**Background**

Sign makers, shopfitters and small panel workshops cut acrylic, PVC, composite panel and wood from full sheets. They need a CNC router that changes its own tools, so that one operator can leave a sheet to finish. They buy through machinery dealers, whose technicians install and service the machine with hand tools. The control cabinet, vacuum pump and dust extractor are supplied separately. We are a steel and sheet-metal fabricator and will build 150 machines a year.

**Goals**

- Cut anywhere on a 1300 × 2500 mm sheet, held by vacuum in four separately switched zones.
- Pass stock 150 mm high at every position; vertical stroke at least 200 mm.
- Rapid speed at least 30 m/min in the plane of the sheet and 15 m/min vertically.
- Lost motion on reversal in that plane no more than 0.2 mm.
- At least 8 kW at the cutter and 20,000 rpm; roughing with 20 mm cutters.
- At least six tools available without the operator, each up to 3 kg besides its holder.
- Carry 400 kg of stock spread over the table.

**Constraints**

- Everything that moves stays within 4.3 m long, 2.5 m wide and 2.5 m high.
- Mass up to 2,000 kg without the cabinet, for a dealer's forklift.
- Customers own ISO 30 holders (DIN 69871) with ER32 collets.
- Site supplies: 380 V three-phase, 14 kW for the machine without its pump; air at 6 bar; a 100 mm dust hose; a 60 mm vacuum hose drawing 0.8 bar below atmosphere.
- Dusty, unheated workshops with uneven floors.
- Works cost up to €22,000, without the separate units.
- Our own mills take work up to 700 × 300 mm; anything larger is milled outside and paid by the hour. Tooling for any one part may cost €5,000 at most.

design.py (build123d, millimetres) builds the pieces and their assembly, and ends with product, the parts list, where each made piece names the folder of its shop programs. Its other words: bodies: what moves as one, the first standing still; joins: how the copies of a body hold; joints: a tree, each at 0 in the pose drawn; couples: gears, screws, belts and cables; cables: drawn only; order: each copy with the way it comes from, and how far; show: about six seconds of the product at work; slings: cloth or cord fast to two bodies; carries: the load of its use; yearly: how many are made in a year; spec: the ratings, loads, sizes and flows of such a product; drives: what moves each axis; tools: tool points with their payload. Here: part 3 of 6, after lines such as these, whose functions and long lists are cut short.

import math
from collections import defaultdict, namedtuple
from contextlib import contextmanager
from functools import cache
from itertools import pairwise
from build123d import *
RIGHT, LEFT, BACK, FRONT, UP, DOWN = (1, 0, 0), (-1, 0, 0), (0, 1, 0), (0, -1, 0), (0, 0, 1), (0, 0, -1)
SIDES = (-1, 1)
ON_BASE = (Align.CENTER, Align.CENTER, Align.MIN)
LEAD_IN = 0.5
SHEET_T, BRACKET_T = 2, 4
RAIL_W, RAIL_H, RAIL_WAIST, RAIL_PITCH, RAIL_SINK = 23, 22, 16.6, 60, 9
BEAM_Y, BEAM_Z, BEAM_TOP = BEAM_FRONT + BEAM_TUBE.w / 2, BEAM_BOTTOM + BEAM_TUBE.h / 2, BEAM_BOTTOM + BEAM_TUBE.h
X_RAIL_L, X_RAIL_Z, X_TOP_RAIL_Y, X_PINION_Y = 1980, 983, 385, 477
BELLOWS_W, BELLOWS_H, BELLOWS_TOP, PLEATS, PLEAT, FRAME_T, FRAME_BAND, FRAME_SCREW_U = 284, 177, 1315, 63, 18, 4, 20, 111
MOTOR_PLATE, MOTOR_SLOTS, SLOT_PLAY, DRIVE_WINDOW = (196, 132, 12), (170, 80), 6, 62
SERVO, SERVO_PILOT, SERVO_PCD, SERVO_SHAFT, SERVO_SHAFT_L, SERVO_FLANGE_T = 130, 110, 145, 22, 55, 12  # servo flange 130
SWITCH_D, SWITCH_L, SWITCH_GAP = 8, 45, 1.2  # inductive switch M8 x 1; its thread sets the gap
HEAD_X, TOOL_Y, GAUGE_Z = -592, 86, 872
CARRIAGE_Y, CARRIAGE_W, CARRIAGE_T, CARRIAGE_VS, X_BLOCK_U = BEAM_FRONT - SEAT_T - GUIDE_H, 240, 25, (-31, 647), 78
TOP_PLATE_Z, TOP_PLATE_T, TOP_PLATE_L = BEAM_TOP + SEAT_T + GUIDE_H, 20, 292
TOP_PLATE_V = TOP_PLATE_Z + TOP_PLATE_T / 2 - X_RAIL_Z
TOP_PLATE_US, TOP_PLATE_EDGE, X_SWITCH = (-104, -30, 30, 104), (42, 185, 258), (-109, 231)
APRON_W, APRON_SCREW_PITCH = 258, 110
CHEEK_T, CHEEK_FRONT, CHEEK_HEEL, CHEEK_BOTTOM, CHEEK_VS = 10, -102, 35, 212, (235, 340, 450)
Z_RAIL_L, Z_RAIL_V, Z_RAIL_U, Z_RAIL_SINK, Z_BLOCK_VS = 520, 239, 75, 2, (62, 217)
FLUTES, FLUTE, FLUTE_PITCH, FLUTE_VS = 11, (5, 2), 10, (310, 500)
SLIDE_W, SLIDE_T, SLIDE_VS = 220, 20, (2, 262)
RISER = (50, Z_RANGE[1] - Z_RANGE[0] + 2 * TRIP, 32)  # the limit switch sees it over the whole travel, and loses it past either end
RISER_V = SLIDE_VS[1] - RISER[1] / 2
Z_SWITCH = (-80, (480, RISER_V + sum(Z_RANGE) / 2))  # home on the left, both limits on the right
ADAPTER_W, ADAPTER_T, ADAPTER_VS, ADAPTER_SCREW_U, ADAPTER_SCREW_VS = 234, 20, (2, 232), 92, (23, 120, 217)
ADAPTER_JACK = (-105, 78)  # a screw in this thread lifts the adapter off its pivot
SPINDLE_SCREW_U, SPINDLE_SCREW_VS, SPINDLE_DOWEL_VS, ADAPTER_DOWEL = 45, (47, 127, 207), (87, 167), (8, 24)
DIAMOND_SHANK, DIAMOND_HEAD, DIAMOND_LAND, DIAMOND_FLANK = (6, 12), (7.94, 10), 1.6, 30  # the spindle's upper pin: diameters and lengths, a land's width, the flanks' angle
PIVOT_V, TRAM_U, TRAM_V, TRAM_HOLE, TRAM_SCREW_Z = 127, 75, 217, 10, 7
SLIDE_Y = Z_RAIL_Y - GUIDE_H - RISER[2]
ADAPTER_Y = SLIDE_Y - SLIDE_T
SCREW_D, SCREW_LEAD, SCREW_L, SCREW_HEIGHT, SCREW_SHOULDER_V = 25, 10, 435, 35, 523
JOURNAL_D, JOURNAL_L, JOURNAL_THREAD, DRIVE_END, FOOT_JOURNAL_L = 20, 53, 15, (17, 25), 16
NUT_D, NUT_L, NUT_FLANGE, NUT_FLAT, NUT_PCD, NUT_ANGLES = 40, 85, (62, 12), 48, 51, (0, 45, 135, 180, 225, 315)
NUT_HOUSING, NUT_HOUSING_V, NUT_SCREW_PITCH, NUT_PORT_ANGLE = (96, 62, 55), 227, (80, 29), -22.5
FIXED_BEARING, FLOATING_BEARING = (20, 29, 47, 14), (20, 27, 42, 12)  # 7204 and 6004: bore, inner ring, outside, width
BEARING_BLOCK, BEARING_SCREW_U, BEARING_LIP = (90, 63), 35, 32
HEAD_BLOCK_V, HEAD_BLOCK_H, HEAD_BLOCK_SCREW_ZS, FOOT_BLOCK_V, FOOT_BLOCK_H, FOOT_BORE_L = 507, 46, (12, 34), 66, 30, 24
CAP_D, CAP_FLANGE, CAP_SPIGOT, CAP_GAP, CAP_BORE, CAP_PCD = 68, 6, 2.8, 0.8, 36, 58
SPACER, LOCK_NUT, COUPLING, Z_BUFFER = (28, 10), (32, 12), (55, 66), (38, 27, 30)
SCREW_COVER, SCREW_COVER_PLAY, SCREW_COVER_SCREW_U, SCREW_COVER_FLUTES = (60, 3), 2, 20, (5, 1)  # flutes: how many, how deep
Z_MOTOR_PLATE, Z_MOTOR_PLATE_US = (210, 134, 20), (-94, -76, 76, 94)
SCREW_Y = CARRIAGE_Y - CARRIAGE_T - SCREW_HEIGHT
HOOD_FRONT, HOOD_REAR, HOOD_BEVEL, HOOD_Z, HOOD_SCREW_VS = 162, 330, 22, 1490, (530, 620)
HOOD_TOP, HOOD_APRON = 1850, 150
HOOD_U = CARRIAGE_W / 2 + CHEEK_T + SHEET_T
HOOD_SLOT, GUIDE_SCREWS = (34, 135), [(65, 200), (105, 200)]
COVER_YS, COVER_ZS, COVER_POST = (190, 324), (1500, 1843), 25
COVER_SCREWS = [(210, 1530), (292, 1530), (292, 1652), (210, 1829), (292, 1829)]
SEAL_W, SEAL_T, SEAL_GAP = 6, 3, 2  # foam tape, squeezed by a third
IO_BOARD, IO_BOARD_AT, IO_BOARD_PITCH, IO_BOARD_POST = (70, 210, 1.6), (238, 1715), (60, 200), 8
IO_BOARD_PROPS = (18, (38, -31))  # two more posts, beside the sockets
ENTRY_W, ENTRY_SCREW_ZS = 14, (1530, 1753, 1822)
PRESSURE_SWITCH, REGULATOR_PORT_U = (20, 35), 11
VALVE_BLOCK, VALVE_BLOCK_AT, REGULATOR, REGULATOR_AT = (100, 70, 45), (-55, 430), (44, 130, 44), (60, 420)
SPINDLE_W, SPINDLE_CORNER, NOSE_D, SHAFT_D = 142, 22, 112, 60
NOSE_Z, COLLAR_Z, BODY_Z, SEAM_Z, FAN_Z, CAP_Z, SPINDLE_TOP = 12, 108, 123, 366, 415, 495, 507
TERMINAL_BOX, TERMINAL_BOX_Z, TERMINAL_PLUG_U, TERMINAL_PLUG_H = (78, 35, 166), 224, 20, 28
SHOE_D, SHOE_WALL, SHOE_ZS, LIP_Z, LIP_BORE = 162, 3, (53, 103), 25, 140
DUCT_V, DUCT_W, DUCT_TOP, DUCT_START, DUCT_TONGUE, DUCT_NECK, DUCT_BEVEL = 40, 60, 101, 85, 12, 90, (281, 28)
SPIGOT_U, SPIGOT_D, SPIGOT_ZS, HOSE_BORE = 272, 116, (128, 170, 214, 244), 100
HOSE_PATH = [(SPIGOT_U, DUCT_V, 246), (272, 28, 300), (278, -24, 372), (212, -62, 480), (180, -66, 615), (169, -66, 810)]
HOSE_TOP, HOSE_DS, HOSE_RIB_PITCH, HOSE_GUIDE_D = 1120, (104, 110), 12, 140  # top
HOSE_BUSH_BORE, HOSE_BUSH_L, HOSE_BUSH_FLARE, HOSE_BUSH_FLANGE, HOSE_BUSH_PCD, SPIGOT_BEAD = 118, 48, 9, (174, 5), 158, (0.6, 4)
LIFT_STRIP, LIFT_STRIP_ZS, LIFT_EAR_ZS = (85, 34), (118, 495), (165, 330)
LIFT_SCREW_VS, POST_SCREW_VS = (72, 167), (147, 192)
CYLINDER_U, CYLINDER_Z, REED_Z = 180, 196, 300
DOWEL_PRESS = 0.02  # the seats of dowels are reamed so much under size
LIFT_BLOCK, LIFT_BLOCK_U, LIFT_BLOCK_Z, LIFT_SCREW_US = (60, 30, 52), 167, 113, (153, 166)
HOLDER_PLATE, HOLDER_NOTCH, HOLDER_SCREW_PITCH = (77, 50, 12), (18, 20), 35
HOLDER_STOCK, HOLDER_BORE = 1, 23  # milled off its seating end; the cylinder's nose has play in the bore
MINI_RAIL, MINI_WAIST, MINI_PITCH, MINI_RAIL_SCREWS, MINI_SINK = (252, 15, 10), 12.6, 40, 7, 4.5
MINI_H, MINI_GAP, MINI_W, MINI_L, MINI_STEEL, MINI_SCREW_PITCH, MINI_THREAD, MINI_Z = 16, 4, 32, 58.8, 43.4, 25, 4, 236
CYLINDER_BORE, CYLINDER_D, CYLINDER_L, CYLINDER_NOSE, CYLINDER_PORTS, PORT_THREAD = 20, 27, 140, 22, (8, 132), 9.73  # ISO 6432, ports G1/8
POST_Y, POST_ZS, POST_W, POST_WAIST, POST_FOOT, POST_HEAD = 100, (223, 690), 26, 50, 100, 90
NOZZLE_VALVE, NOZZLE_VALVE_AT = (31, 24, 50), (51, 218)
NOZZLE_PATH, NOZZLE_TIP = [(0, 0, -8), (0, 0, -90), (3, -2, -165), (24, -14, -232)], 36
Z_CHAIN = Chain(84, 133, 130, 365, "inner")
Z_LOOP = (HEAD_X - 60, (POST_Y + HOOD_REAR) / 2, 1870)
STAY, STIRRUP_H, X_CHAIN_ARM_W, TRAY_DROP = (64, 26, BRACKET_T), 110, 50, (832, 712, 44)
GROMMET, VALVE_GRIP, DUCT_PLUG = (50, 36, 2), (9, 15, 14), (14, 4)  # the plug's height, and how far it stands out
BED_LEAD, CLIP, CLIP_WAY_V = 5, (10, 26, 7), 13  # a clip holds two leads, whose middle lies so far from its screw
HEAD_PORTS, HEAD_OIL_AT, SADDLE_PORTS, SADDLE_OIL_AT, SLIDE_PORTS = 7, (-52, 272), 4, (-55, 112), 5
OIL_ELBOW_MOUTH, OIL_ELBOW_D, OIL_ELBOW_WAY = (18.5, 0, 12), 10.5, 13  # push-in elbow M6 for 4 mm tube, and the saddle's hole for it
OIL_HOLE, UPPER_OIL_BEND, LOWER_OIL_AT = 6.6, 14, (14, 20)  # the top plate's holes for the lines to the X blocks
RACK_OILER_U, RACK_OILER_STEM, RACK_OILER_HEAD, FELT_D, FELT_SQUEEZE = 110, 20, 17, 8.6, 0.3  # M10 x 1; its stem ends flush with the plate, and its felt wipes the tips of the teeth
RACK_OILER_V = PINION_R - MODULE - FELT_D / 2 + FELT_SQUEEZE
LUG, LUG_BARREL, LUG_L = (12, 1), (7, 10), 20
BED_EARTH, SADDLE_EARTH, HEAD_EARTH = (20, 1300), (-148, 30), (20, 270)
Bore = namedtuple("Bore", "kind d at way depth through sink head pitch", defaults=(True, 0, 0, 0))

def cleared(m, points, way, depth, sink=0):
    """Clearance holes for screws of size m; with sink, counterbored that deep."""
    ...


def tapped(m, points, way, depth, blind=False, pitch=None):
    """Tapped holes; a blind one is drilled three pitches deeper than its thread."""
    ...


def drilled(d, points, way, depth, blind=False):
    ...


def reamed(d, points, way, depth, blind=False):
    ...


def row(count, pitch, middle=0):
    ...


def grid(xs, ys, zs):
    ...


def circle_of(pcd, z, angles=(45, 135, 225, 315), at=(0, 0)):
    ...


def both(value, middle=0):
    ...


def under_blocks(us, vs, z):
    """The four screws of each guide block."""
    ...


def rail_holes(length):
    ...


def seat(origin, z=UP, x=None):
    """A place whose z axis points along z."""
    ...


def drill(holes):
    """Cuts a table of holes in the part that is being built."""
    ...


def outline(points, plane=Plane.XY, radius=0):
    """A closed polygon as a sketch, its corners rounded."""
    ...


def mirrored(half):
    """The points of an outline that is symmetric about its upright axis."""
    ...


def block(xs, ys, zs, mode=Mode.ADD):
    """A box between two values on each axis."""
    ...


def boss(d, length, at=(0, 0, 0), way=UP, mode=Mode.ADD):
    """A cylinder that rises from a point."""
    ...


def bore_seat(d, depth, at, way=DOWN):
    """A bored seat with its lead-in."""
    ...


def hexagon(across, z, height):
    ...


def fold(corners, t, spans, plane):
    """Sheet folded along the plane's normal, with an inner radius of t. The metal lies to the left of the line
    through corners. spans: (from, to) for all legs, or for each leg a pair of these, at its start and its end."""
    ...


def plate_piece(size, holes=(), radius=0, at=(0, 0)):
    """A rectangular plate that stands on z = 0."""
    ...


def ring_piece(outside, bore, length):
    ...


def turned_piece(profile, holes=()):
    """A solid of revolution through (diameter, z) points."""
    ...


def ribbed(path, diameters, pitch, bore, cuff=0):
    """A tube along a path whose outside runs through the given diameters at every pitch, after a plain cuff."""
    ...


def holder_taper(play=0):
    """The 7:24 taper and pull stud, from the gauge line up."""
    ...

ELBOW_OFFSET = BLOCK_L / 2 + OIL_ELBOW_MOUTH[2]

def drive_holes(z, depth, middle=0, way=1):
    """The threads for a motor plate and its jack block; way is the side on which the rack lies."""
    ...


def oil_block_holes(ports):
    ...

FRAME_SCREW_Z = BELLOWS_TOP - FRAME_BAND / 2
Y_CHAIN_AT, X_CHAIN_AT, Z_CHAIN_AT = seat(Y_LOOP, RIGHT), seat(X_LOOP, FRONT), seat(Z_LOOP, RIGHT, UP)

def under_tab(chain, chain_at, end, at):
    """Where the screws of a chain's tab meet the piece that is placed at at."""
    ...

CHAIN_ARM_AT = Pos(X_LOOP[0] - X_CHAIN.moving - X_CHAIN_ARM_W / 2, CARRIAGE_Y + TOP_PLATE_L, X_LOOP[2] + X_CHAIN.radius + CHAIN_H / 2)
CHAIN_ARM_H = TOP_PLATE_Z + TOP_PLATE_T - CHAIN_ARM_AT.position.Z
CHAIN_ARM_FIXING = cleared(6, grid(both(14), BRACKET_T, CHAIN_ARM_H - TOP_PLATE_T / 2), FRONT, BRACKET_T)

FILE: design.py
CLIP_HOLES = cleared(4, [(0, 0, CLIP[2])], DOWN, CLIP[2])


def make_cable_clip():
    """Holds two leads side by side against the bed; they run along x."""
    with BuildPart() as clip:
        add(plate_piece(CLIP, CLIP_HOLES, 2, (0, CLIP[1] / 2 - CLIP[0] / 2)))
        block(both(CLIP[0] / 2), both(BED_LEAD, CLIP_WAY_V), (0, BED_LEAD), Mode.SUBTRACT)
    return clip.part


LUG_HOLES, LUG_MOUTH = cleared(6, [(0, 0, LUG[1])], DOWN, LUG[1]), (LUG_L, 0, LUG_BARREL[0] / 2)


def make_earth_lug():
    with BuildPart() as lug:
        boss(*LUG)
        block((0, LUG_L), both(LUG_BARREL[0] / 2 - 1), (0, LUG[1]))
        boss(LUG_BARREL[0] - 0.2, LUG_BARREL[1], LUG_MOUTH, LEFT)
        drill(LUG_HOLES)
    return lug.part


# ================================================================ carriage; its plates have x across, y up and z toward the front
def on_front(y):
    return seat((HEAD_X, y, X_RAIL_Z), FRONT)


CARRIAGE_BLOCKS = cleared(6, under_blocks(both(X_BLOCK_U), [0], CARRIAGE_T), DOWN, CARRIAGE_T, sink=12)
CARRIAGE_TOP_PLATE = cleared(8, grid(TOP_PLATE_US, TOP_PLATE_V, CARRIAGE_T), DOWN, CARRIAGE_T, sink=9)
BEARING_SCREW_VS = [FOOT_BLOCK_V + FOOT_BLOCK_H / 2, *(HEAD_BLOCK_V + z for z in HEAD_BLOCK_SCREW_ZS)]
VALVE_BLOCK_HOLES, REGULATOR_HOLES = (cleared(5, grid(both(half), 0, 6), DOWN, 6) for half in (VALVE_BLOCK[0] / 2 - 7, REGULATOR[0] / 2 + 8))
CARRIAGE_FACE_HOLES = (CARRIAGE_BLOCKS + CARRIAGE_TOP_PLATE + tapped(8, grid(both(BEARING_SCREW_U), BEARING_SCREW_VS, CARRIAGE_T), DOWN, CARRIAGE_T)
                       + tapped(6, grid(both(Z_RAIL_U), [Z_RAIL_V + v for v in rail_holes(Z_RAIL_L)], CARRIAGE_T - Z_RAIL_SINK), DOWN, 15, blind=True))
CARRIAGE_JIG_HOLES = ([h for s in SIDES for h in tapped(6, grid(s * CARRIAGE_W / 2, CHEEK_VS + HOOD_SCREW_VS, CARRIAGE_T / 2), (-s, 0, 0), 17, blind=True)]
                      + tapped(8, grid(Z_MOTOR_PLATE_US, CARRIAGE_VS[1], CARRIAGE_T / 2), FRONT, 18, blind=True)
                      + tapped(5, [(u + h.at[0], v, 0) for (u, v), holes in ((VALVE_BLOCK_AT, VALVE_BLOCK_HOLES), (REGULATOR_AT, REGULATOR_HOLES)) for h in holes], UP, 12, blind=True))
RAIL_GROOVE = RAIL_W + 0.1


def flutes(count, z, depth):
    with BuildSketch(Plane.XY.offset(z)) as sketch, Locations((0, sum(FLUTE_VS) / 2)), GridLocations(FLUTE_PITCH, 0, count, 1):
        SlotCenterToCenter(FLUTE_VS[1] - FLUTE_VS[0], FLUTE[0], rotation=90)
    extrude(sketch.sketch, -depth, mode=Mode.SUBTRACT)


def make_carriage_plate():
    """Two grooves line up the Z rails; the face between them is fluted."""
    with BuildPart() as plate:
        block(both(CARRIAGE_W / 2), CARRIAGE_VS, (0, CARRIAGE_T))
        for u in both(Z_RAIL_U):
            block(both(RAIL_GROOVE / 2, u), CARRIAGE_VS, (CARRIAGE_T - Z_RAIL_SINK, CARRIAGE_T), Mode.SUBTRACT)
        flutes(FLUTES, CARRIAGE_T, FLUTE[1])
        drill(CARRIAGE_FACE_HOLES + CARRIAGE_JIG_HOLES)
    return plate.part


X_PINION_V = X_PINION_Y - CARRIAGE_Y
TOP_PLATE_BLOCKS = cleared(6, under_blocks(both(X_BLOCK_U), [X_TOP_RAIL_Y - CARRIAGE_Y], TOP_PLATE_T), DOWN, TOP_PLATE_T, sink=7)
UPPER_OIL_AT = (X_BLOCK_U - ELBOW_OFFSET, X_TOP_RAIL_Y - CARRIAGE_Y - OIL_ELBOW_MOUTH[0] - UPPER_OIL_BEND)
X_RACK_OILER = (RACK_OILER_U, X_PINION_V - RACK_OILER_V, TOP_PLATE_T)
TOP_PLATE_FACE_HOLES = (TOP_PLATE_BLOCKS + drive_holes(TOP_PLATE_T, TOP_PLATE_T, X_PINION_V, -1) + tapped(SWITCH_D, [(*X_SWITCH, TOP_PLATE_T)], DOWN, TOP_PLATE_T, pitch=1)
                        + tapped(5, [(HEAD_OIL_AT[0] + h.at[0], HEAD_OIL_AT[1], TOP_PLATE_T) for h in oil_block_holes(HEAD_PORTS)], DOWN, TOP_PLATE_T)
                        + drilled(OIL_HOLE, [(s * u, v, TOP_PLATE_T) for s in SIDES for u, v in (UPPER_OIL_AT, LOWER_OIL_AT)], DOWN, TOP_PLATE_T)
                        + tapped(10, [X_RACK_OILER], DOWN, TOP_PLATE_T, pitch=1)
                        + tapped(6, [(*HEAD_EARTH, TOP_PLATE_T)], DOWN, TOP_PLATE_T))
APRON_HOLES = cleared(5, grid(row(3, APRON_SCREW_PITCH), TOP_PLATE_T / 2, 0), UP, SHEET_T)
TOP_PLATE_JIG_HOLES = (tapped(8, grid(TOP_PLATE_US, 0, TOP_PLATE_T / 2), BACK, 22, blind=True)
                       + tapped(5, [(h.at[0], TOP_PLATE_L, h.at[1]) for h in APRON_HOLES], FRONT, 10, blind=True)
                       + [h for s in SIDES for h in tapped(6, grid(s * CARRIAGE_W / 2, TOP_PLATE_EDGE, TOP_PLATE_T / 2), (-s, 0, 0), 17, blind=True)]
                       + tapped(6, [(CHAIN_ARM_AT.position.X - HEAD_X + h.at[0], TOP_PLATE_L, TOP_PLATE_T / 2) for h in CHAIN_ARM_FIXING], FRONT, 17, blind=True))


def make_top_plate():
    with BuildPart() as plate:
        block(both(CARRIAGE_W / 2), (0, TOP_PLATE_L), (0, TOP_PLATE_T))
        boss(2 * DRIVE_WINDOW, TOP_PLATE_T, (0, X_PINION_V, 0), mode=Mode.SUBTRACT)
        drill(TOP_PLATE_FACE_HOLES + TOP_PLATE_JIG_HOLES)
    return plate.part


def make_carriage_apron():
    """Shuts the gap between the two bellows behind the X pinion; the chain arm fills its notch."""
    half, top, hem = APRON_W / 2, TOP_PLATE_T - 2, BELLOWS_TOP - BELLOWS_H - TOP_PLATE_Z
    (left, right), floor = both(X_CHAIN_ARM_W / 2 + 1, CHAIN_ARM_AT.position.X - HEAD_X), TOP_PLATE_T - CHAIN_ARM_H - 1
    with BuildPart() as apron:
        extrude(outline([(-half, hem), (half, hem), (half, top), (right, top), (right, floor), (left, floor), (left, top), (-half, top)], radius=3), SHEET_T)
        drill(APRON_HOLES)
    return apron.part


CHEEK_FIXING = cleared(6, grid(-CARRIAGE_T / 2, CHEEK_VS, CHEEK_T) + grid(TOP_PLATE_EDGE, TOP_PLATE_V, CHEEK_T), DOWN, CHEEK_T)
CHEEK_FRAME = cleared(4, grid(both(FRAME_SCREW_U, BEAM_Y - CARRIAGE_Y), FRAME_SCREW_Z - X_RAIL_Z, CHEEK_T), DOWN, CHEEK_T)
CHEEK_HOLES = (CHEEK_FIXING + CHEEK_FRAME + cleared(6, grid(-CARRIAGE_T / 2, HOOD_SCREW_VS, CHEEK_T), DOWN, CHEEK_T)
               + tapped(SWITCH_D, grid(*Z_SWITCH, CHEEK_T), DOWN, CHEEK_T, pitch=1))


def make_cheek():
    """Braces the carriage's two plates and ends the bellows; x runs back from the carriage plate."""
    floor, neck = TOP_PLATE_Z - X_RAIL_Z, HOOD_REAR - SHEET_T - CARRIAGE_Y
    corners = [(CHEEK_FRONT, CHEEK_BOTTOM), (CHEEK_HEEL, CHEEK_BOTTOM), (CHEEK_HEEL, floor), (TOP_PLATE_L, floor), (TOP_PLATE_L, BELLOWS_TOP - X_RAIL_Z),
               (neck, HOOD_Z - X_RAIL_Z), (neck, CARRIAGE_VS[1]), (CHEEK_FRONT, CARRIAGE_VS[1])]
    with BuildPart() as cheek:
        extrude(outline(corners, radius=6), CHEEK_T)
        drill(CHEEK_HOLES)
    return cheek.part


def make_valve_block():
    """Four 5/2 valves on their base: tool release, taper purge, shoe and nozzle."""
    w, h, t = VALVE_BLOCK
    with BuildPart() as valves:
        add(plate_piece((w, h / 2, 6), VALVE_BLOCK_HOLES, 3))
        block(both(w / 2 - 14), both(h / 2), (0, 0.7 * t))
        for x in row(4, 18):
            block(both(8, x), both(h / 2 - 3), (0, t))
    return valves.part


def make_valve_cord_grip():
    return turned_piece([(0, 0), (15, 0), (15, VALVE_GRIP[2] - 4), (9, VALVE_GRIP[2]), (0, VALVE_GRIP[2])])


def make_air_regulator():
    w, h, t = REGULATOR
    with BuildPart() as regulator:
        add(plate_piece((w + 32, 18, 6), REGULATOR_HOLES, 3))
        block(both(w / 2), both(w / 2), (0, t))
        boss(w - 14, 0.42 * h, (0, 0, t / 2), BACK)  # knob
        boss(w - 6, 0.58 * h, (0, 0, t / 2), FRONT)  # filter bowl
    return regulator.part


def make_pressure_switch():
    d, length = PRESSURE_SWITCH
    return turned_piece([(0, 0), (d - 6, 0), (d - 6, 5), (d, 5), (d, length - 6), (8, length), (0, length)])


# ================================================================ Z screw
SCREW_FOOT = -SCREW_L - FOOT_JOURNAL_L
CIRCLIP, CIRCLIP_GROOVE = (20, 1.2), (19, 1.3)  # DIN 471


def make_ball_screw():
    groove, top = -SCREW_L - FLOATING_BEARING[3], JOURNAL_L + DRIVE_END[1]
    return turned_piece([(0, SCREW_FOOT), (JOURNAL_D - 1, SCREW_FOOT), (JOURNAL_D, SCREW_FOOT + LEAD_IN), (JOURNAL_D, groove - CIRCLIP_GROOVE[1]), (CIRCLIP_GROOVE[0], groove - CIRCLIP_GROOVE[1]),
                         (CIRCLIP_GROOVE[0], groove), (JOURNAL_D, groove), (JOURNAL_D, -SCREW_L), (SCREW_D, -SCREW_L), (SCREW_D, 0), (JOURNAL_D, 0), (JOURNAL_D, JOURNAL_L - LEAD_IN),
                         (JOURNAL_D - 1, JOURNAL_L), (DRIVE_END[0], JOURNAL_L), (DRIVE_END[0], top - LEAD_IN), (DRIVE_END[0] - 1, top), (0, top)])


BALL_NUT_HOLES = cleared(6, circle_of(NUT_PCD, NUT_FLANGE[1], NUT_ANGLES), DOWN, NUT_FLANGE[1])
NUT_PORT = tapped(6, circle_of(NUT_FLANGE[0], NUT_FLANGE[1] / 2, [NUT_PORT_ANGLE]), circle_of(-2, 0, [NUT_PORT_ANGLE])[0], 6, blind=True)


def make_ball_nut():
    with BuildPart() as nut:
        with BuildSketch():
            Circle(NUT_FLANGE[0] / 2)
            Rectangle(NUT_FLANGE[0], NUT_FLAT, mode=Mode.INTERSECT)
        extrude(amount=NUT_FLANGE[1])
        boss(NUT_D - 0.03, NUT_L - NUT_FLANGE[1], way=DOWN)
        chamfer(nut.edges().group_by(Axis.Z)[0], LEAD_IN)
        boss(SCREW_D + 0.1, NUT_L, (0, 0, NUT_FLANGE[1]), DOWN, Mode.SUBTRACT)
        drill(BALL_NUT_HOLES + NUT_PORT)
    return nut.part


NUT_FACE = SLIDE_Y - SCREW_Y

NUT_HOUSING_YS = (NUT_FACE, NUT_FACE + NUT_HOUSING[1])
BEARING_BLOCK_YS = (SCREW_HEIGHT - BEARING_BLOCK[1], SCREW_HEIGHT)
NUT_CHANNEL = (SCREW_COVER[0] + 2 * SCREW_COVER_PLAY, BEARING_BLOCK_YS[0] + SCREW_COVER_PLAY - NUT_FACE)
NUT_HOUSING_TOP_HOLES = tapped(6, circle_of(NUT_PCD, 0, NUT_ANGLES), DOWN, 15, blind=True)
NUT_HOUSING_FRONT_HOLES = tapped(8, grid(row(2, NUT_SCREW_PITCH[0]), NUT_FACE, row(2, NUT_SCREW_PITCH[1], -NUT_HOUSING[2] / 2)), BACK, 16, blind=True)


def make_nut_housing():
    """It reaches round the screw's cover to the slide."""
    with BuildPart() as housing:
        block(both(NUT_HOUSING[0] / 2), NUT_HOUSING_YS, (-NUT_HOUSING[2], 0))
        block(both(NUT_CHANNEL[0] / 2), (NUT_FACE, NUT_FACE + NUT_CHANNEL[1]), (-NUT_HOUSING[2], 0), Mode.SUBTRACT)
        bore_seat(NUT_D, NUT_HOUSING[2], (0, 0, 0))
        drill(NUT_HOUSING_TOP_HOLES + NUT_HOUSING_FRONT_HOLES)
    return housing.part


HEAD_BLOCK_FIXING, FOOT_BLOCK_FIXING = (cleared(8, grid(both(BEARING_SCREW_U), BEARING_BLOCK_YS[0], zs), BACK, BEARING_BLOCK[1], sink=12) for zs in (HEAD_BLOCK_SCREW_ZS, FOOT_BLOCK_H / 2))
BLOCK_COVER_HOLES = tapped(4, grid(both(SCREW_COVER_SCREW_U), BEARING_BLOCK_YS[0], FOOT_BLOCK_H / 2), BACK, 10, blind=True)
HEAD_BLOCK_CAP_HOLES = tapped(5, circle_of(CAP_PCD, HEAD_BLOCK_H), DOWN, 12, blind=True)
HEAD_BORE_L = 2 * FIXED_BEARING[3] + CAP_SPIGOT - CAP_GAP


def bearing_block(height, bore, depth, holes):
    with BuildPart() as housing:
        block(both(BEARING_BLOCK[0] / 2), BEARING_BLOCK_YS, (0, height))
        bore_seat(bore, depth, (0, 0, height))
        boss(BEARING_LIP, height, mode=Mode.SUBTRACT)
        drill(holes + BLOCK_COVER_HOLES)
    return housing.part


def make_head_bearing_block():
    return bearing_block(HEAD_BLOCK_H, FIXED_BEARING[2], HEAD_BORE_L, HEAD_BLOCK_FIXING + HEAD_BLOCK_CAP_HOLES)


def make_foot_bearing_block():
    return bearing_block(FOOT_BLOCK_H, FLOATING_BEARING[2], FOOT_BORE_L, FOOT_BLOCK_FIXING)


SCREW_COVER_VS = (FOOT_BLOCK_V, HEAD_BLOCK_V + FOOT_BLOCK_H)
SCREW_COVER_HOLES = cleared(4, grid(both(SCREW_COVER_SCREW_U), [v + FOOT_BLOCK_H / 2 for v in (FOOT_BLOCK_V, HEAD_BLOCK_V)], SCREW_COVER[1]), DOWN, SCREW_COVER[1])


def make_screw_cover():
    """A fluted strip from one bearing block to the other, between the screw and the spindle's draught."""
    (w, t), (count, depth) = SCREW_COVER, SCREW_COVER_FLUTES
    with BuildPart() as cover:
        block(both(w / 2), SCREW_COVER_VS, (0, t))
        flutes(count, t, depth)
        drill(SCREW_COVER_HOLES)
    return cover.part


CAP_HOLES = cleared(5, circle_of(CAP_PCD, -CAP_FLANGE), UP, CAP_FLANGE)
CAP_OUTSIDE = [(FIXED_BEARING[2] - 1.2, CAP_SPIGOT), (FIXED_BEARING[2] - 0.2, CAP_SPIGOT - LEAD_IN), (FIXED_BEARING[2] - 0.2, 0), (CAP_D, 0), (CAP_D, -CAP_FLANGE)]


def make_bearing_cap():
    """Its spigot, on +z, clamps the outer rings before its flange can seat."""
    return turned_piece([(CAP_BORE, CAP_SPIGOT), *CAP_OUTSIDE, (CAP_BORE, -CAP_FLANGE)], CAP_HOLES)


SPACER_BORE = JOURNAL_D + 0.1


def make_bearing_spacer():
    return ring_piece(SPACER[0], SPACER_BORE, SPACER[1])


def make_fixed_bearing_inner():
    return ring_piece(FIXED_BEARING[1], FIXED_BEARING[0], FIXED_BEARING[3])


def make_fixed_bearing_outer():
    return ring_piece(FIXED_BEARING[2], FIXED_BEARING[1] + 0.1, FIXED_BEARING[3])


def make_floating_bearing_inner():
    return ring_piece(FLOATING_BEARING[1], FLOATING_BEARING[0], FLOATING_BEARING[3])


def make_floating_bearing_outer():
    return ring_piece(FLOATING_BEARING[2], FLOATING_BEARING[1] + 0.1, FLOATING_BEARING[3])


def make_bearing_nut():
    with BuildPart() as nut:
        add(ring_piece(LOCK_NUT[0], JOURNAL_D, LOCK_NUT[1]))
        with PolarLocations(LOCK_NUT[0] / 2, 4):  # for a hook spanner
            Box(4, 4, LOCK_NUT[1], align=ON_BASE, mode=Mode.SUBTRACT)
    return nut.part


def make_circlip():
    with BuildPart() as clip:
        with BuildSketch():
            with Locations((-0.7, 0)):
                Circle(CIRCLIP_GROOVE[0] / 2 + 2.1)
            with Locations((CIRCLIP_GROOVE[0] / 2 + 1.5, 0)):
                RectangleRounded(4.6, 10, 1.5)
            Circle(CIRCLIP_GROOVE[0] / 2, mode=Mode.SUBTRACT)
            with Locations((CIRCLIP_GROOVE[0] / 2, 0)):
                Rectangle(10, 1.6, mode=Mode.SUBTRACT)
        extrude(amount=CIRCLIP[1])
    return clip.part


def make_screw_buffer():
    return ring_piece(*Z_BUFFER)


Z_MOTOR_V = CARRIAGE_VS[1] + Z_MOTOR_PLATE[2]
COUPLING_V = SCREW_SHOULDER_V + JOURNAL_L + 2


def make_coupling():
    """Two clamp hubs and the spider between them."""
    d, length = COUPLING
    with BuildPart() as coupling:
        boss(d, length)
        with Locations((0, 0, length / 2 - 8)):
            add(ring_piece(d + 2, d - 3, 16), mode=Mode.SUBTRACT)
        bore_seat(DRIVE_END[0], DRIVE_END[1], (0, 0, 0), UP)
        bore_seat(SERVO_SHAFT, COUPLING_V + length - Z_MOTOR_V + SERVO_SHAFT_L + 2, (0, 0, length))
    return coupling.part


Z_MOTOR_PLATE_FIXING = cleared(8, grid(Z_MOTOR_PLATE_US, SCREW_HEIGHT + CARRIAGE_T / 2, Z_MOTOR_PLATE[2]), DOWN, Z_MOTOR_PLATE[2])
Z_MOTOR_PLATE_HOLES = Z_MOTOR_PLATE_FIXING + tapped(8, circle_of(SERVO_PCD, Z_MOTOR_PLATE[2]), DOWN, Z_MOTOR_PLATE[2])
Z_MOTOR_PLATE_Y = (Z_MOTOR_PLATE[1] - SERVO) / 2


def make_z_motor_plate():
    with BuildPart() as plate:
        add(plate_piece(Z_MOTOR_PLATE, Z_MOTOR_PLATE_HOLES, 6, (0, Z_MOTOR_PLATE_Y)))
        bore_seat(SERVO_PILOT, Z_MOTOR_PLATE[2], (0, 0, Z_MOTOR_PLATE[2]))
    return plate.part


# ================================================================ slide
RISER_HOLES = cleared(6, under_blocks([0], [v - RISER_V for v in Z_BLOCK_VS], RISER[2]), DOWN, RISER[2])


def make_riser():
    return plate_piece(RISER, RISER_HOLES)


SLIDE_BLOCKS = cleared(6, under_blocks(both(Z_RAIL_U), Z_BLOCK_VS, SLIDE_T), DOWN, SLIDE_T, sink=9)
SLIDE_NUT = cleared(8, [(h.at[0], NUT_HOUSING_V + h.at[2], SLIDE_T) for h in NUT_HOUSING_FRONT_HOLES], DOWN, SLIDE_T, sink=9)
SLIDE_PINS = grid(0, PIVOT_V, SLIDE_T) + grid(both(TRAM_U), TRAM_V, SLIDE_T)
SLIDE_HOLES = (SLIDE_BLOCKS + SLIDE_NUT + tapped(8, grid(both(ADAPTER_SCREW_U), ADAPTER_SCREW_VS, SLIDE_T), DOWN, SLIDE_T)
               + reamed(ADAPTER_DOWEL[0] - DOWEL_PRESS, SLIDE_PINS, DOWN, SLIDE_T))
SLIDE_JIG_HOLES = tapped(5, [(h.at[0], SLIDE_VS[1], SLIDE_T / 2) for h in oil_block_holes(SLIDE_PORTS)], FRONT, 14, blind=True)


def make_slide_plate():
    return plate_piece((SLIDE_W, SLIDE_VS[1] - SLIDE_VS[0], SLIDE_T), SLIDE_HOLES + SLIDE_JIG_HOLES, at=(0, sum(SLIDE_VS) / 2))


ADAPTER_FIXING = cleared(8, grid(both(ADAPTER_SCREW_U), ADAPTER_SCREW_VS, ADAPTER_T), DOWN, ADAPTER_T, sink=9)
ADAPTER_SPINDLE_FIXING = cleared(8, grid(both(SPINDLE_SCREW_U), SPINDLE_SCREW_VS, 0), UP, ADAPTER_T, sink=9)
ADAPTER_BACK_HOLES = (ADAPTER_SPINDLE_FIXING + reamed(ADAPTER_DOWEL[0] - DOWEL_PRESS, grid(0, SPINDLE_DOWEL_VS[0], 0), UP, ADAPTER_T)
                      + reamed(DIAMOND_SHANK[0] - DOWEL_PRESS, grid(0, SPINDLE_DOWEL_VS[1], 0), UP, ADAPTER_T)
                      + reamed(ADAPTER_DOWEL[0], grid(0, PIVOT_V, 0), UP, ADAPTER_T) + drilled(TRAM_HOLE, grid(both(TRAM_U), TRAM_V, 0), UP, ADAPTER_DOWEL[1] / 2 + 1, blind=True))
TRAM_SCREWS = tapped(6, grid(both(TRAM_U), ADAPTER_VS[1], TRAM_SCREW_Z), FRONT, ADAPTER_VS[1] - TRAM_V - TRAM_HOLE / 3)
ADAPTER_JIG_HOLES = (TRAM_SCREWS + tapped(8, [(*ADAPTER_JACK, ADAPTER_T)], DOWN, ADAPTER_T)
                     + [h for s, vs in zip(SIDES, (POST_SCREW_VS, LIFT_SCREW_VS)) for h in tapped(6, grid(s * ADAPTER_W / 2, vs, ADAPTER_T / 2), (-s, 0, 0), 14, blind=True)])


def make_adapter_plate():
    """A dowel and a diamond pin locate the spindle on it. Two set screws on the slide's pins tram it about its pivot, by 3 mm/m either way; the six screws in front then lock it."""
    return plate_piece((ADAPTER_W, ADAPTER_VS[1] - ADAPTER_VS[0], ADAPTER_T), ADAPTER_FIXING + ADAPTER_BACK_HOLES + ADAPTER_JIG_HOLES, at=(0, sum(ADAPTER_VS) / 2))


# ================================================================ spindle and what hangs on it; all from the tool's gauge point
V_TO_Z = X_RAIL_Z - GAUGE_Z
SPINDLE_BACK = ADAPTER_Y - ADAPTER_T - TOOL_Y
SPINDLE_HOLES = (tapped(8, grid(both(SPINDLE_SCREW_U), SPINDLE_BACK, [v + V_TO_Z for v in SPINDLE_SCREW_VS]), FRONT, 17, blind=True)
                 + reamed(ADAPTER_DOWEL[0], grid(0, SPINDLE_BACK, [v + V_TO_Z for v in SPINDLE_DOWEL_VS]), FRONT, ADAPTER_DOWEL[1] / 2 + 1, blind=True))
SHAFT_L, PURGE_PORT, RELEASE_PORT = 395, (-SPINDLE_W / 2 - 9, -14, 392), (-50, 8, SPINDLE_TOP + 14)


def make_spindle_body():
    w, d, c = SPINDLE_W / 2, SPINDLE_BACK, SPINDLE_CORNER
    with BuildPart() as body:
        extrude(outline(mirrored([(w - c, -d), (w, c - d), (w, d - 6), (w - 6, d)]), Plane.XY.offset(BODY_Z)), FAN_Z - BODY_Z)
        for x in (-34, -11, 11, 34):  # flutes of the extruded jacket
            block(both(1, x), (-d, 1.5 - d), (BODY_Z, TERMINAL_BOX_Z), Mode.SUBTRACT)
        with BuildSketch(Plane.XY.offset(SEAM_Z)):
            Rectangle(3 * w, 3 * d)
            add(outline(mirrored([(w - c, 1 - d), (w - 1, c - d), (w - 1, d - 6), (w - 6, d - 1)])), mode=Mode.SUBTRACT)
        extrude(amount=1.5, mode=Mode.SUBTRACT)
        x, y, z = PURGE_PORT
        boss(12, 16, (x + 10, y, z - 16), LEFT)
        boss(11, 22, (x, y, z), DOWN)
        boss(SHAFT_D + 0.2, SHAFT_L + 0.2, mode=Mode.SUBTRACT)
        drill(SPINDLE_HOLES)
    return body.part


def make_spindle_nose():
    return turned_piece([(SHAFT_D + 0.2, NOSE_Z), (NOSE_D - 22, NOSE_Z), (NOSE_D, NOSE_Z + 9), (NOSE_D, COLLAR_Z), (2 * SPINDLE_BACK - 4, COLLAR_Z), (2 * SPINDLE_BACK, COLLAR_Z + 2),
                         (2 * SPINDLE_BACK, BODY_Z), (SHAFT_D + 0.2, BODY_Z)])


def make_spindle_fan_head():
    """Holds the release piston and the fan."""
    with BuildPart() as housing:
        with Locations((0, 0, FAN_Z)):
            add(plate_piece((SPINDLE_W, 2 * SPINDLE_BACK, CAP_Z - FAN_Z), radius=5))
        for point in grid(both(SPINDLE_W / 2 - 11), -SPINDLE_BACK, (FAN_Z + 7, CAP_Z - 7)):
            boss(6, 2, point, FRONT)
    return housing.part


def make_spindle_fan_cap():
    with BuildPart() as cap:
        with Locations((0, 0, CAP_Z)):
            add(plate_piece((SPINDLE_W, 2 * SPINDLE_BACK, SPINDLE_TOP - CAP_Z), radius=5))
        with BuildSketch(Plane.XY.offset(CAP_Z)), GridLocations(11, 0, 7, 1):
            SlotOverall(100, 6, rotation=90)
        extrude(amount=SPINDLE_TOP - CAP_Z, mode=Mode.SUBTRACT)
        boss(12, RELEASE_PORT[2] - CAP_Z, RELEASE_PORT, DOWN)
    return cap.part


TERMINAL_TOP = TERMINAL_BOX_Z + TERMINAL_BOX[2]
SPINDLE_PLUGS = grid(both(TERMINAL_PLUG_U), -SPINDLE_BACK - TERMINAL_BOX[1] / 2, TERMINAL_TOP + TERMINAL_PLUG_H)


def make_spindle_terminal_box():
    w, depth, _ = TERMINAL_BOX
    front = -SPINDLE_BACK - depth
    with BuildPart() as box:
        block(both(w / 2), (front, -SPINDLE_BACK), (TERMINAL_BOX_Z, TERMINAL_TOP))
        chamfer(box.edges().filter_by(Axis.Z).group_by(Axis.Y)[0], 3)
        block(both(w), (front, front + 1), both(0.75, TERMINAL_TOP - 52), Mode.SUBTRACT)  # joint of the lid
        for z in row(3, 33, TERMINAL_BOX_Z + 58):
            boss(6, 2, (0, front, z), FRONT)
    return box.part


def make_spindle_plug():
    return turned_piece([(0, 0), (30, 0), (30, 12), (26, 13), (26, TERMINAL_PLUG_H - 3), (20, TERMINAL_PLUG_H), (0, TERMINAL_PLUG_H)])


def make_spindle_shaft():
    return turned_piece([*holder_taper(0.2), (0, SHAFT_L), (SHAFT_D, SHAFT_L), (SHAFT_D, 1), (SHAFT_D - 2, 0)])


ADAPTER_MIDDLE, ADAPTER_BACK = SPINDLE_BACK + ADAPTER_T / 2, SPINDLE_BACK + ADAPTER_T
POST_U, POST_V = -ADAPTER_W / 2 - BRACKET_T, POST_Y - TOOL_Y
TOOL_AT = Pos(HEAD_X, TOOL_Y, GAUGE_Z)
NOZZLE_AT = (POST_U - NOZZLE_VALVE[0] / 2, *NOZZLE_VALVE_AT)
NOZZLE_VALVE_HOLES = cleared(4, grid(-NOZZLE_VALVE[0] / 2, 5, (16, 42)), RIGHT, NOZZLE_VALVE[0])
POST_FIXING = cleared(6, grid(POST_U, ADAPTER_MIDDLE, [v + V_TO_Z for v in POST_SCREW_VS]), RIGHT, BRACKET_T)
POST_TAB_HOLES = cleared(5, under_tab(Z_CHAIN, Z_CHAIN_AT, 1, TOOL_AT), BACK, BRACKET_T)
POST_THREADS = tapped(4, [(POST_U, NOZZLE_AT[1] + h.at[1], NOZZLE_AT[2] + h.at[2]) for h in NOZZLE_VALVE_HOLES], RIGHT, BRACKET_T)


def make_chain_post():
    """Carries the Z chain's moving end above the spindle, and the nozzle."""
    (low, high), end, strip, waist = POST_ZS, Z_LOOP[0] - HEAD_X + Z_CHAIN.width / 2, POST_U + POST_W, POST_V + POST_WAIST
    with BuildPart() as post:
        fold([(POST_U, ADAPTER_BACK), (POST_U, POST_V), (end, POST_V)], BRACKET_T, POST_ZS, Plane.XY)
        extrude(outline([(strip, low), (end, low), (end, high - POST_HEAD), (strip + 12, high - POST_HEAD), (strip, high - POST_HEAD - 12)], Plane.XZ), -ADAPTER_BACK, mode=Mode.SUBTRACT)
        extrude(outline([(ADAPTER_BACK, low + POST_FOOT), (ADAPTER_BACK, high), (waist, high), (waist, low + POST_FOOT + 25)], Plane.YZ), POST_U, mode=Mode.SUBTRACT)
        drill(POST_FIXING + POST_TAB_HOLES + POST_THREADS)
    return post.part


NOZZLE_INLET = (-8, -4, NOZZLE_VALVE[2] + 14)


def make_nozzle_valve():
    with BuildPart() as valve:
        add(plate_piece(NOZZLE_VALVE, NOZZLE_VALVE_HOLES, 2))
        boss(11, 14, NOZZLE_INLET, DOWN)
        for d, length in ((6, 24), (12, 9)):  # the needle and its knob
            boss(d, length, (-NOZZLE_VALVE[0] / 2 - 24, -5, 7), RIGHT)
        boss(17, -NOZZLE_PATH[0][2], way=DOWN)
    return valve.part


NOZZLE_END = tuple(Vector(0.7, -0.3, -0.65).normalized())


def make_nozzle_hose():
    return ribbed(Edge.make_spline([Vector(p) for p in NOZZLE_PATH], [Vector(DOWN), Vector(NOZZLE_END)]), (11, 16, 16), 14, 6)


def make_nozzle_tip():
    return turned_piece([(6, 0), (14, 0), (19, 5), (19, 14), (12, 20), (6, NOZZLE_TIP), (3, NOZZLE_TIP)])


LIFT_U = ADAPTER_W / 2
HOLDER_Z = CYLINDER_Z - HOLDER_PLATE[2]
LIFT_FIXING = cleared(6, grid(LIFT_U + BRACKET_T, ADAPTER_MIDDLE, [v + V_TO_Z for v in LIFT_SCREW_VS]), LEFT, BRACKET_T)
LIFT_CARRIAGE_HOLES = cleared(3, grid(LIFT_U, row(2, MINI_SCREW_PITCH, DUCT_V), row(2, MINI_SCREW_PITCH, MINI_Z)), RIGHT, BRACKET_T)
LIFT_HOLDER_HOLES = cleared(6, grid(LIFT_U, row(2, HOLDER_SCREW_PITCH, DUCT_V), HOLDER_Z + HOLDER_PLATE[2] / 2), RIGHT, BRACKET_T)


def make_lift_bracket():
    front = LIFT_STRIP[0] - TOOL_Y
    with BuildPart() as bracket:
        fold([(LIFT_U, ADAPTER_BACK), (LIFT_U, front), (LIFT_U + LIFT_STRIP[1], front)], BRACKET_T, [(LIFT_EAR_ZS, LIFT_STRIP_ZS), (LIFT_STRIP_ZS,) * 2], Plane.XY)
        drill(LIFT_FIXING + LIFT_CARRIAGE_HOLES + LIFT_HOLDER_HOLES)
    return bracket.part


HOLDER_U = LIFT_U + BRACKET_T
HOLDER_TOP_HOLES = drilled(HOLDER_BORE, [(CYLINDER_U - HOLDER_U, 0, HOLDER_PLATE[2])], DOWN, HOLDER_PLATE[2])
HOLDER_END_HOLES = tapped(6, grid(0, row(2, HOLDER_SCREW_PITCH), HOLDER_PLATE[2] / 2), RIGHT, 14, blind=True)


def make_cylinder_holder_blank():
    length, w, t = HOLDER_PLATE
    with BuildPart() as blank:
        add(plate_piece((length + HOLDER_STOCK, w, t), HOLDER_TOP_HOLES, at=((length - HOLDER_STOCK) / 2, 0)))
        with BuildSketch():
            RectangleRounded(2 * HOLDER_NOTCH[0], HOLDER_NOTCH[1], 3)
        extrude(amount=t, mode=Mode.SUBTRACT)
    return blank.part


def make_cylinder_holder():
    """The shoe's rail passes through its notch. The cylinder finds its place by that rail, with the shoe up, before its nut is tightened."""
    with BuildPart() as holder:
        add(make_cylinder_holder_blank())
        split(bisect_by=Plane.YZ)
        drill(HOLDER_END_HOLES)
    return holder.part


def mini_section(play=0):
    w, waist, h = MINI_RAIL[1] / 2 + play, MINI_WAIST / 2 + play, MINI_RAIL[2]
    return outline(mirrored([(w, 0), (w, 0.55 * h), (waist, 0.65 * h), (waist, 0.75 * h), (w, 0.85 * h), (w, h + play)]), Plane.YZ)


SHOE_RAIL_HOLES = cleared(3, grid(row(MINI_RAIL_SCREWS, MINI_PITCH), 0, MINI_RAIL[2]), DOWN, MINI_RAIL[2], sink=MINI_SINK)
SHOE_CARRIAGE_HOLES = tapped(3, grid(row(2, MINI_SCREW_PITCH), row(2, MINI_SCREW_PITCH), MINI_H), DOWN, MINI_THREAD, blind=True)
SHOE_RAIL_AT, SHOE_CARRIAGE_AT = (seat((HOLDER_U + MINI_H, DUCT_V, z), LEFT, UP) for z in (LIFT_BLOCK_Z + MINI_RAIL[0] / 2, MINI_Z))


def make_shoe_rail():
    """Goes up and down with the shoe, and keeps it from turning, so that the piston rod only pushes."""
    with BuildPart() as bar:
        extrude(mini_section(), MINI_RAIL[0] / 2, both=True)
        drill(SHOE_RAIL_HOLES)
    return bar.part


def make_shoe_carriage():
    with BuildPart() as guide:
        block(both(MINI_STEEL / 2), both(MINI_W / 2), (MINI_GAP, MINI_H))
        block(both(MINI_L / 2), both(MINI_W / 2 - 0.5), (MINI_GAP, MINI_H - 0.5))  # end caps with wipers
        extrude(mini_section(0.05), MINI_L, both=True, mode=Mode.SUBTRACT)
        drill(SHOE_CARRIAGE_HOLES)
    return guide.part


LIFT_BLOCK_FIXING = cleared(5, grid([u - LIFT_BLOCK_U for u in LIFT_SCREW_US], 0, LIFT_BLOCK[2]), DOWN, LIFT_BLOCK[2])
LIFT_BLOCK_HOLES = (LIFT_BLOCK_FIXING + tapped(3, [(-LIFT_BLOCK[0] / 2, 0, MINI_RAIL[0] / 2 + h.at[0]) for h in SHOE_RAIL_HOLES[:2]], RIGHT, 8, blind=True)
                    + tapped(8, [(CYLINDER_U - LIFT_BLOCK_U, 0, LIFT_BLOCK[2])], DOWN, 16, blind=True))


def make_lift_block():
    return plate_piece(LIFT_BLOCK, LIFT_BLOCK_HOLES)


CYLINDER_CAP, CYLINDER_BARREL, CYLINDER_ROD, CYLINDER_THREAD, PISTON_L = 16, 21.3, 8, (24, 44), 28
CYLINDER_PORT_HOLES = [Bore("tap", PORT_THREAD, (0, CYLINDER_D / 2, -z), FRONT, 5, False, pitch=0.907) for z in CYLINDER_PORTS]


def make_cylinder_body():
    """The nose points to +z, the ports to +y."""
    barrel, bore = CYLINDER_BARREL, CYLINDER_ROD + 0.2
    with BuildPart() as body:
        add(turned_piece([(bore, 20), (CYLINDER_NOSE - 2, 20), (CYLINDER_NOSE, 19), (CYLINDER_NOSE, 0), (CYLINDER_D, 0), (CYLINDER_D, -CYLINDER_CAP), (barrel, -CYLINDER_CAP),
                          (barrel, CYLINDER_CAP - CYLINDER_L), (CYLINDER_D, CYLINDER_CAP - CYLINDER_L), (CYLINDER_D, -CYLINDER_L), (0, -CYLINDER_L), (0, CYLINDER_CAP - CYLINDER_L),
                          (CYLINDER_BORE, CYLINDER_CAP - CYLINDER_L), (CYLINDER_BORE, -CYLINDER_CAP), (bore, -CYLINDER_CAP)]))
        for port in CYLINDER_PORT_HOLES:
            boss(port.d, port.depth + 0.5, port.at, port.way, Mode.SUBTRACT)
    return body.part


def make_cylinder_rod():
    low = CYLINDER_CAP - CYLINDER_L
    return turned_piece([(0, low), (CYLINDER_BORE - 0.2, low), (CYLINDER_BORE - 0.2, low + PISTON_L), (CYLINDER_ROD, low + PISTON_L), (CYLINDER_ROD, CYLINDER_THREAD[1] - 0.8),
                         (CYLINDER_ROD - 1.6, CYLINDER_THREAD[1]), (0, CYLINDER_THREAD[1])])


REED, REED_BAND = (8, 28), (1, 10)
REED_MOUTH = (0, CYLINDER_BARREL / 2 + REED_BAND[0] + REED[0] / 2 + 1, REED[1] / 2)


def make_reed_switch():
    """On a band round the barrel; it sees the piston's magnet when the shoe is up."""
    with BuildPart() as switch:
        Cylinder(CYLINDER_BARREL / 2 + REED_BAND[0], REED_BAND[1])
        block(both(REED[0] / 2), (0, REED_MOUTH[1] + REED[0] / 2), both(REED[1] / 2))
        Cylinder(CYLINDER_BARREL / 2, REED[1], mode=Mode.SUBTRACT)
    return switch.part


ELBOW_MOUTH = (0, 19, 11)


def make_air_elbow():
    with BuildPart() as elbow:
        boss(PORT_THREAD, 5, way=DOWN)
        hexagon(13, 0, 4)
        boss(11, ELBOW_MOUTH[2] + 5)
        boss(12, ELBOW_MOUTH[1], ELBOW_MOUTH, FRONT)
    return elbow.part


def duct_section(x, inset):
    with BuildSketch(Plane.YZ.offset(x)) as sketch, Locations((DUCT_V, (SHOE_ZS[0] + DUCT_TOP) / 2)):
        RectangleRounded(DUCT_W - 2 * inset, DUCT_TOP - SHOE_ZS[0] - 2 * inset, max(4 - inset, 1))
    return sketch.sketch


def make_shoe_ring():
    """A tongue on its stub is glued into the duct."""
    low, high = SHOE_ZS
    with BuildPart() as ring:
        boss(SHOE_D, high - low, (0, 0, low))
        fillet(ring.edges().group_by(Axis.Z)[-1], 2)
        extrude(duct_section(0, 0), DUCT_START)
        extrude(duct_section(DUCT_START, SHOE_WALL + 0.15), DUCT_TONGUE)
        extrude(duct_section(0, SHOE_WALL), DUCT_START - SHOE_WALL, mode=Mode.SUBTRACT)
        extrude(duct_section(0, SHOE_WALL + 2.15), DUCT_START + DUCT_TONGUE, mode=Mode.SUBTRACT)
        boss(SHOE_D - 2 * SHOE_WALL, high - low - SHOE_WALL, (0, 0, low), mode=Mode.SUBTRACT)
        boss(NOSE_D + 4, high, mode=Mode.SUBTRACT)
    return ring.part


def duct_body(wall):
    """The duct's outside, or with a wall the room in it."""
    neck, cup, top, end = SPIGOT_ZS
    floor, bevel = SHOE_ZS[0] + wall, math.radians(DUCT_BEVEL[1])
    profile = [(0, floor), (DUCT_NECK - 2 * wall, floor), (DUCT_NECK - 2 * wall, neck), (SPIGOT_D - 2 * wall, cup), (SPIGOT_D - 2 * wall, top - wall),
               (HOSE_BORE - 2 * wall, top - wall), (HOSE_BORE - 2 * wall, end), (0, end)]
    with BuildPart() as body:
        with Locations((SPIGOT_U, DUCT_V)):
            add(turned_piece(profile))
        extrude(duct_section(DUCT_START, wall), SPIGOT_U - DUCT_START)
        split(bisect_by=Plane((DUCT_BEVEL[0], 0, SHOE_ZS[0]), z_dir=(-math.sin(bevel), 0, math.cos(bevel))).offset(wall))
    return body.part


INSERT = (6, 10)  # heat-set, M5


def make_shoe_duct():
    with BuildPart() as duct:
        add(duct_body(0))
        block(both(LIFT_BLOCK[0] / 2, LIFT_BLOCK_U), both(LIFT_BLOCK[1] / 2, DUCT_V), (DUCT_TOP, LIFT_BLOCK_Z))
        rise, (low, high) = SPIGOT_BEAD[0], both(SPIGOT_BEAD[1] / 2, SPIGOT_ZS[3] - SPIGOT_BEAD[1])
        with Locations((SPIGOT_U, DUCT_V)):  # a bead keeps the hose's clamp on
            add(turned_piece([(0, low), (HOSE_BORE + 2 * rise, low), (HOSE_BORE + 2 * rise, high), (HOSE_BORE, SPIGOT_ZS[3]), (0, SPIGOT_ZS[3])]))
        add(duct_body(SHOE_WALL), mode=Mode.SUBTRACT)
        for u in LIFT_SCREW_US:
            boss(INSERT[0], INSERT[1] + 2, (u, DUCT_V, LIFT_BLOCK_Z), DOWN, Mode.SUBTRACT)
    return duct.part


LIP_H = SHOE_ZS[0] - LIP_Z
LIP_OUTSIDE = [(SHOE_D - 2 * SHOE_WALL - 1.3, SHOE_WALL), (SHOE_D - 2 * SHOE_WALL - 0.3, SHOE_WALL - LEAD_IN), (SHOE_D - 2 * SHOE_WALL - 0.3, 0), (SHOE_D - 2, 0), (SHOE_D - 2, -LIP_H)]


def make_shoe_lip():
    """Takes a clip-on brush skirt."""
    return turned_piece([(LIP_BORE, SHOE_WALL), *LIP_OUTSIDE, (LIP_BORE, -LIP_H)])


def make_dust_hose():
    with BuildLine() as path:
        Line((*HOSE_PATH[0][:2], SPIGOT_ZS[2]), HOSE_PATH[0])
        Spline(*HOSE_PATH, tangents=(UP, UP))
        Line(HOSE_PATH[-1], (*HOSE_PATH[-1][:2], HOSE_TOP))
    return ribbed(Wire(path.edges()), HOSE_DS, HOSE_RIB_PITCH, HOSE_BORE, HOSE_PATH[0][2] - SPIGOT_ZS[2])


def make_hose_clamp():
    with BuildPart() as clamp:
        boss(HOSE_DS[0] + 1.6, 12)
        boss(10, 26, (-13, -HOSE_DS[0] / 2 - 5, 6), RIGHT)  # worm and its housing
        boss(HOSE_DS[0], 12, mode=Mode.SUBTRACT)
    return clamp.part


# ================================================================ hood; from the screw's axis at the hood's lower edge
HOOD_AT = Pos(HEAD_X, SCREW_Y, HOOD_Z)
HOOD_YS, HOOD_H = (HOOD_FRONT - SCREW_Y, HOOD_REAR - SCREW_Y), HOOD_TOP - HOOD_Z
HOOD_FIXING = [h for s in SIDES for h in cleared(6, grid(s * HOOD_U, SCREW_HEIGHT + CARRIAGE_T / 2, [v + X_RAIL_Z - HOOD_Z for v in HOOD_SCREW_VS]), (-s, 0, 0), SHEET_T)]
STANDOFF_D, CLINCH = {3: 4.2, 4: 7.1}, (6.4, 0.9, 8.7, 2)  # self-clinching; the M5 nut's shank and body
IO_BOARD_HOLES = drilled(3.2, grid(row(2, IO_BOARD_PITCH[0]), row(2, IO_BOARD_PITCH[1]), IO_BOARD[2]) + grid(*IO_BOARD_PROPS, IO_BOARD[2]), DOWN, IO_BOARD[2])
HOOD_BOARD_POSTS = drilled(STANDOFF_D[3], [(HOOD_U - SHEET_T, IO_BOARD_AT[0] - SCREW_Y + h.at[0], IO_BOARD_AT[1] - HOOD_Z + h.at[1]) for h in IO_BOARD_HOLES], RIGHT, SHEET_T)
HOOD_COVER_POSTS = drilled(STANDOFF_D[4], [(HOOD_U - SHEET_T, y - SCREW_Y, z - HOOD_Z) for y, z in COVER_SCREWS], RIGHT, SHEET_T)
ENTRY_Y, ENTRY_Z = COVER_YS[1] - ENTRY_W / 2, sum(COVER_ZS) / 2
ENTRY_STRIP = (ENTRY_W, COVER_ZS[1] - COVER_ZS[0] - 2 * (SHEET_T + SEAL_GAP), COVER_POST - SHEET_T - SEAL_GAP)
ENTRY_AT = seat((HEAD_X + HOOD_U, ENTRY_Y, ENTRY_Z), RIGHT)
ENTRY_HOLES = cleared(4, grid(0, [z - ENTRY_Z for z in ENTRY_SCREW_ZS], ENTRY_STRIP[2]), DOWN, ENTRY_STRIP[2], sink=4)
HOOD_ENTRY_POSTS = drilled(STANDOFF_D[4], [(HOOD_U - SHEET_T, ENTRY_Y - SCREW_Y, z - HOOD_Z) for z in ENTRY_SCREW_ZS], RIGHT, SHEET_T)
HOOD_PLAN = mirrored([(HOOD_U - HOOD_BEVEL, HOOD_YS[0]), (HOOD_U, HOOD_YS[0] + HOOD_BEVEL), (HOOD_U, HOOD_YS[1])])


def make_hood():
    with BuildPart() as hood:
        fold(HOOD_PLAN[3:] + HOOD_PLAN[:3], SHEET_T, (0, HOOD_H - SHEET_T), Plane.XY)
        drill(HOOD_FIXING + HOOD_BOARD_POSTS + HOOD_COVER_POSTS + HOOD_ENTRY_POSTS)
    return hood.part


LID_NUTS = (drilled(CLINCH[0], under_tab(Z_CHAIN, Z_CHAIN_AT, 0, HOOD_AT), FRONT, SHEET_T)
            + drilled(CLINCH[0], [(u, y - SCREW_Y, HOOD_H) for u, y in GUIDE_SCREWS], DOWN, SHEET_T))


def make_hood_lid():
    """Its apron carries the Z chain; the slot passes the motor's plugs and the vents let its heat out."""
    (front, rear), apron, lid = HOOD_YS, both(HOOD_U - SHEET_T - 0.2), both(HOOD_U)
    with BuildPart() as cover:
        fold([(rear, HOOD_H - HOOD_APRON), (rear, HOOD_H), (front, HOOD_H)], SHEET_T, [(apron, apron), (lid, lid)], Plane.YZ)
        for s in SIDES:
            extrude(outline([(s * HOOD_U, front), (s * (HOOD_U - HOOD_BEVEL), front), (s * HOOD_U, front + HOOD_BEVEL)]), HOOD_H, mode=Mode.SUBTRACT)
        with BuildSketch(Plane.XZ.offset(-rear)), Locations((0, HOOD_H - HOOD_APRON)):
            RectangleRounded(HOOD_SLOT[0], 2 * HOOD_SLOT[1], 8)
        extrude(amount=SHEET_T, mode=Mode.SUBTRACT)
        with BuildSketch(Plane.XY.offset(HOOD_H)), Locations((0, 30)), GridLocations(14, 0, 11, 1):
            SlotOverall(70, 6, rotation=90)
        extrude(amount=-SHEET_T, mode=Mode.SUBTRACT)
        drill(LID_NUTS)
    return cover.part


COVER_U = HOOD_U + COVER_POST
COVER_HOLES = cleared(4, [(COVER_U, *h.at[1:]) for h in HOOD_COVER_POSTS], LEFT, SHEET_T)


def make_side_cover():
    """With its two ends, the cable strip and the seal, it shuts the head's board in."""
    (front, rear), (low, high) = (y - SCREW_Y for y in COVER_YS), (z - HOOD_Z for z in COVER_ZS)
    with BuildPart() as cover:
        fold([(HOOD_U + SEAL_GAP, front), (COVER_U, front), (COVER_U, rear)], SHEET_T, (low, high), Plane.XY)
        drill(COVER_HOLES)
    return cover.part


def make_cover_end():
    with BuildPart() as end:
        block((HOOD_U + SEAL_GAP, COVER_U - SHEET_T), (COVER_YS[0] + SHEET_T - SCREW_Y, COVER_YS[1] - SCREW_Y), (0, SHEET_T))
        fillet(end.edges().filter_by(Axis.Z).group_by(Axis.X)[-1].sort_by(Axis.Y)[0], SHEET_T)
    return end.part


def make_cover_seal():
    """Foam tape on the hood under the cover's three edges, and over the cable strip, in whose frame it is drawn."""
    front, rear, ends = COVER_YS[0] - ENTRY_Y + (SHEET_T - SEAL_W) / 2, ENTRY_W / 2, ENTRY_STRIP[1] / 2
    with BuildPart() as seal:
        block((front, rear), both(ends + SEAL_W), (0, SEAL_T))
        block((front + SEAL_W, rear), both(ends), (0, SEAL_T), Mode.SUBTRACT)
        block(both(rear), both(ends + SEAL_T), (0, ENTRY_STRIP[2] + SEAL_T))
        block(both(rear), both(ends), (0, ENTRY_STRIP[2]), Mode.SUBTRACT)
    return seal.part
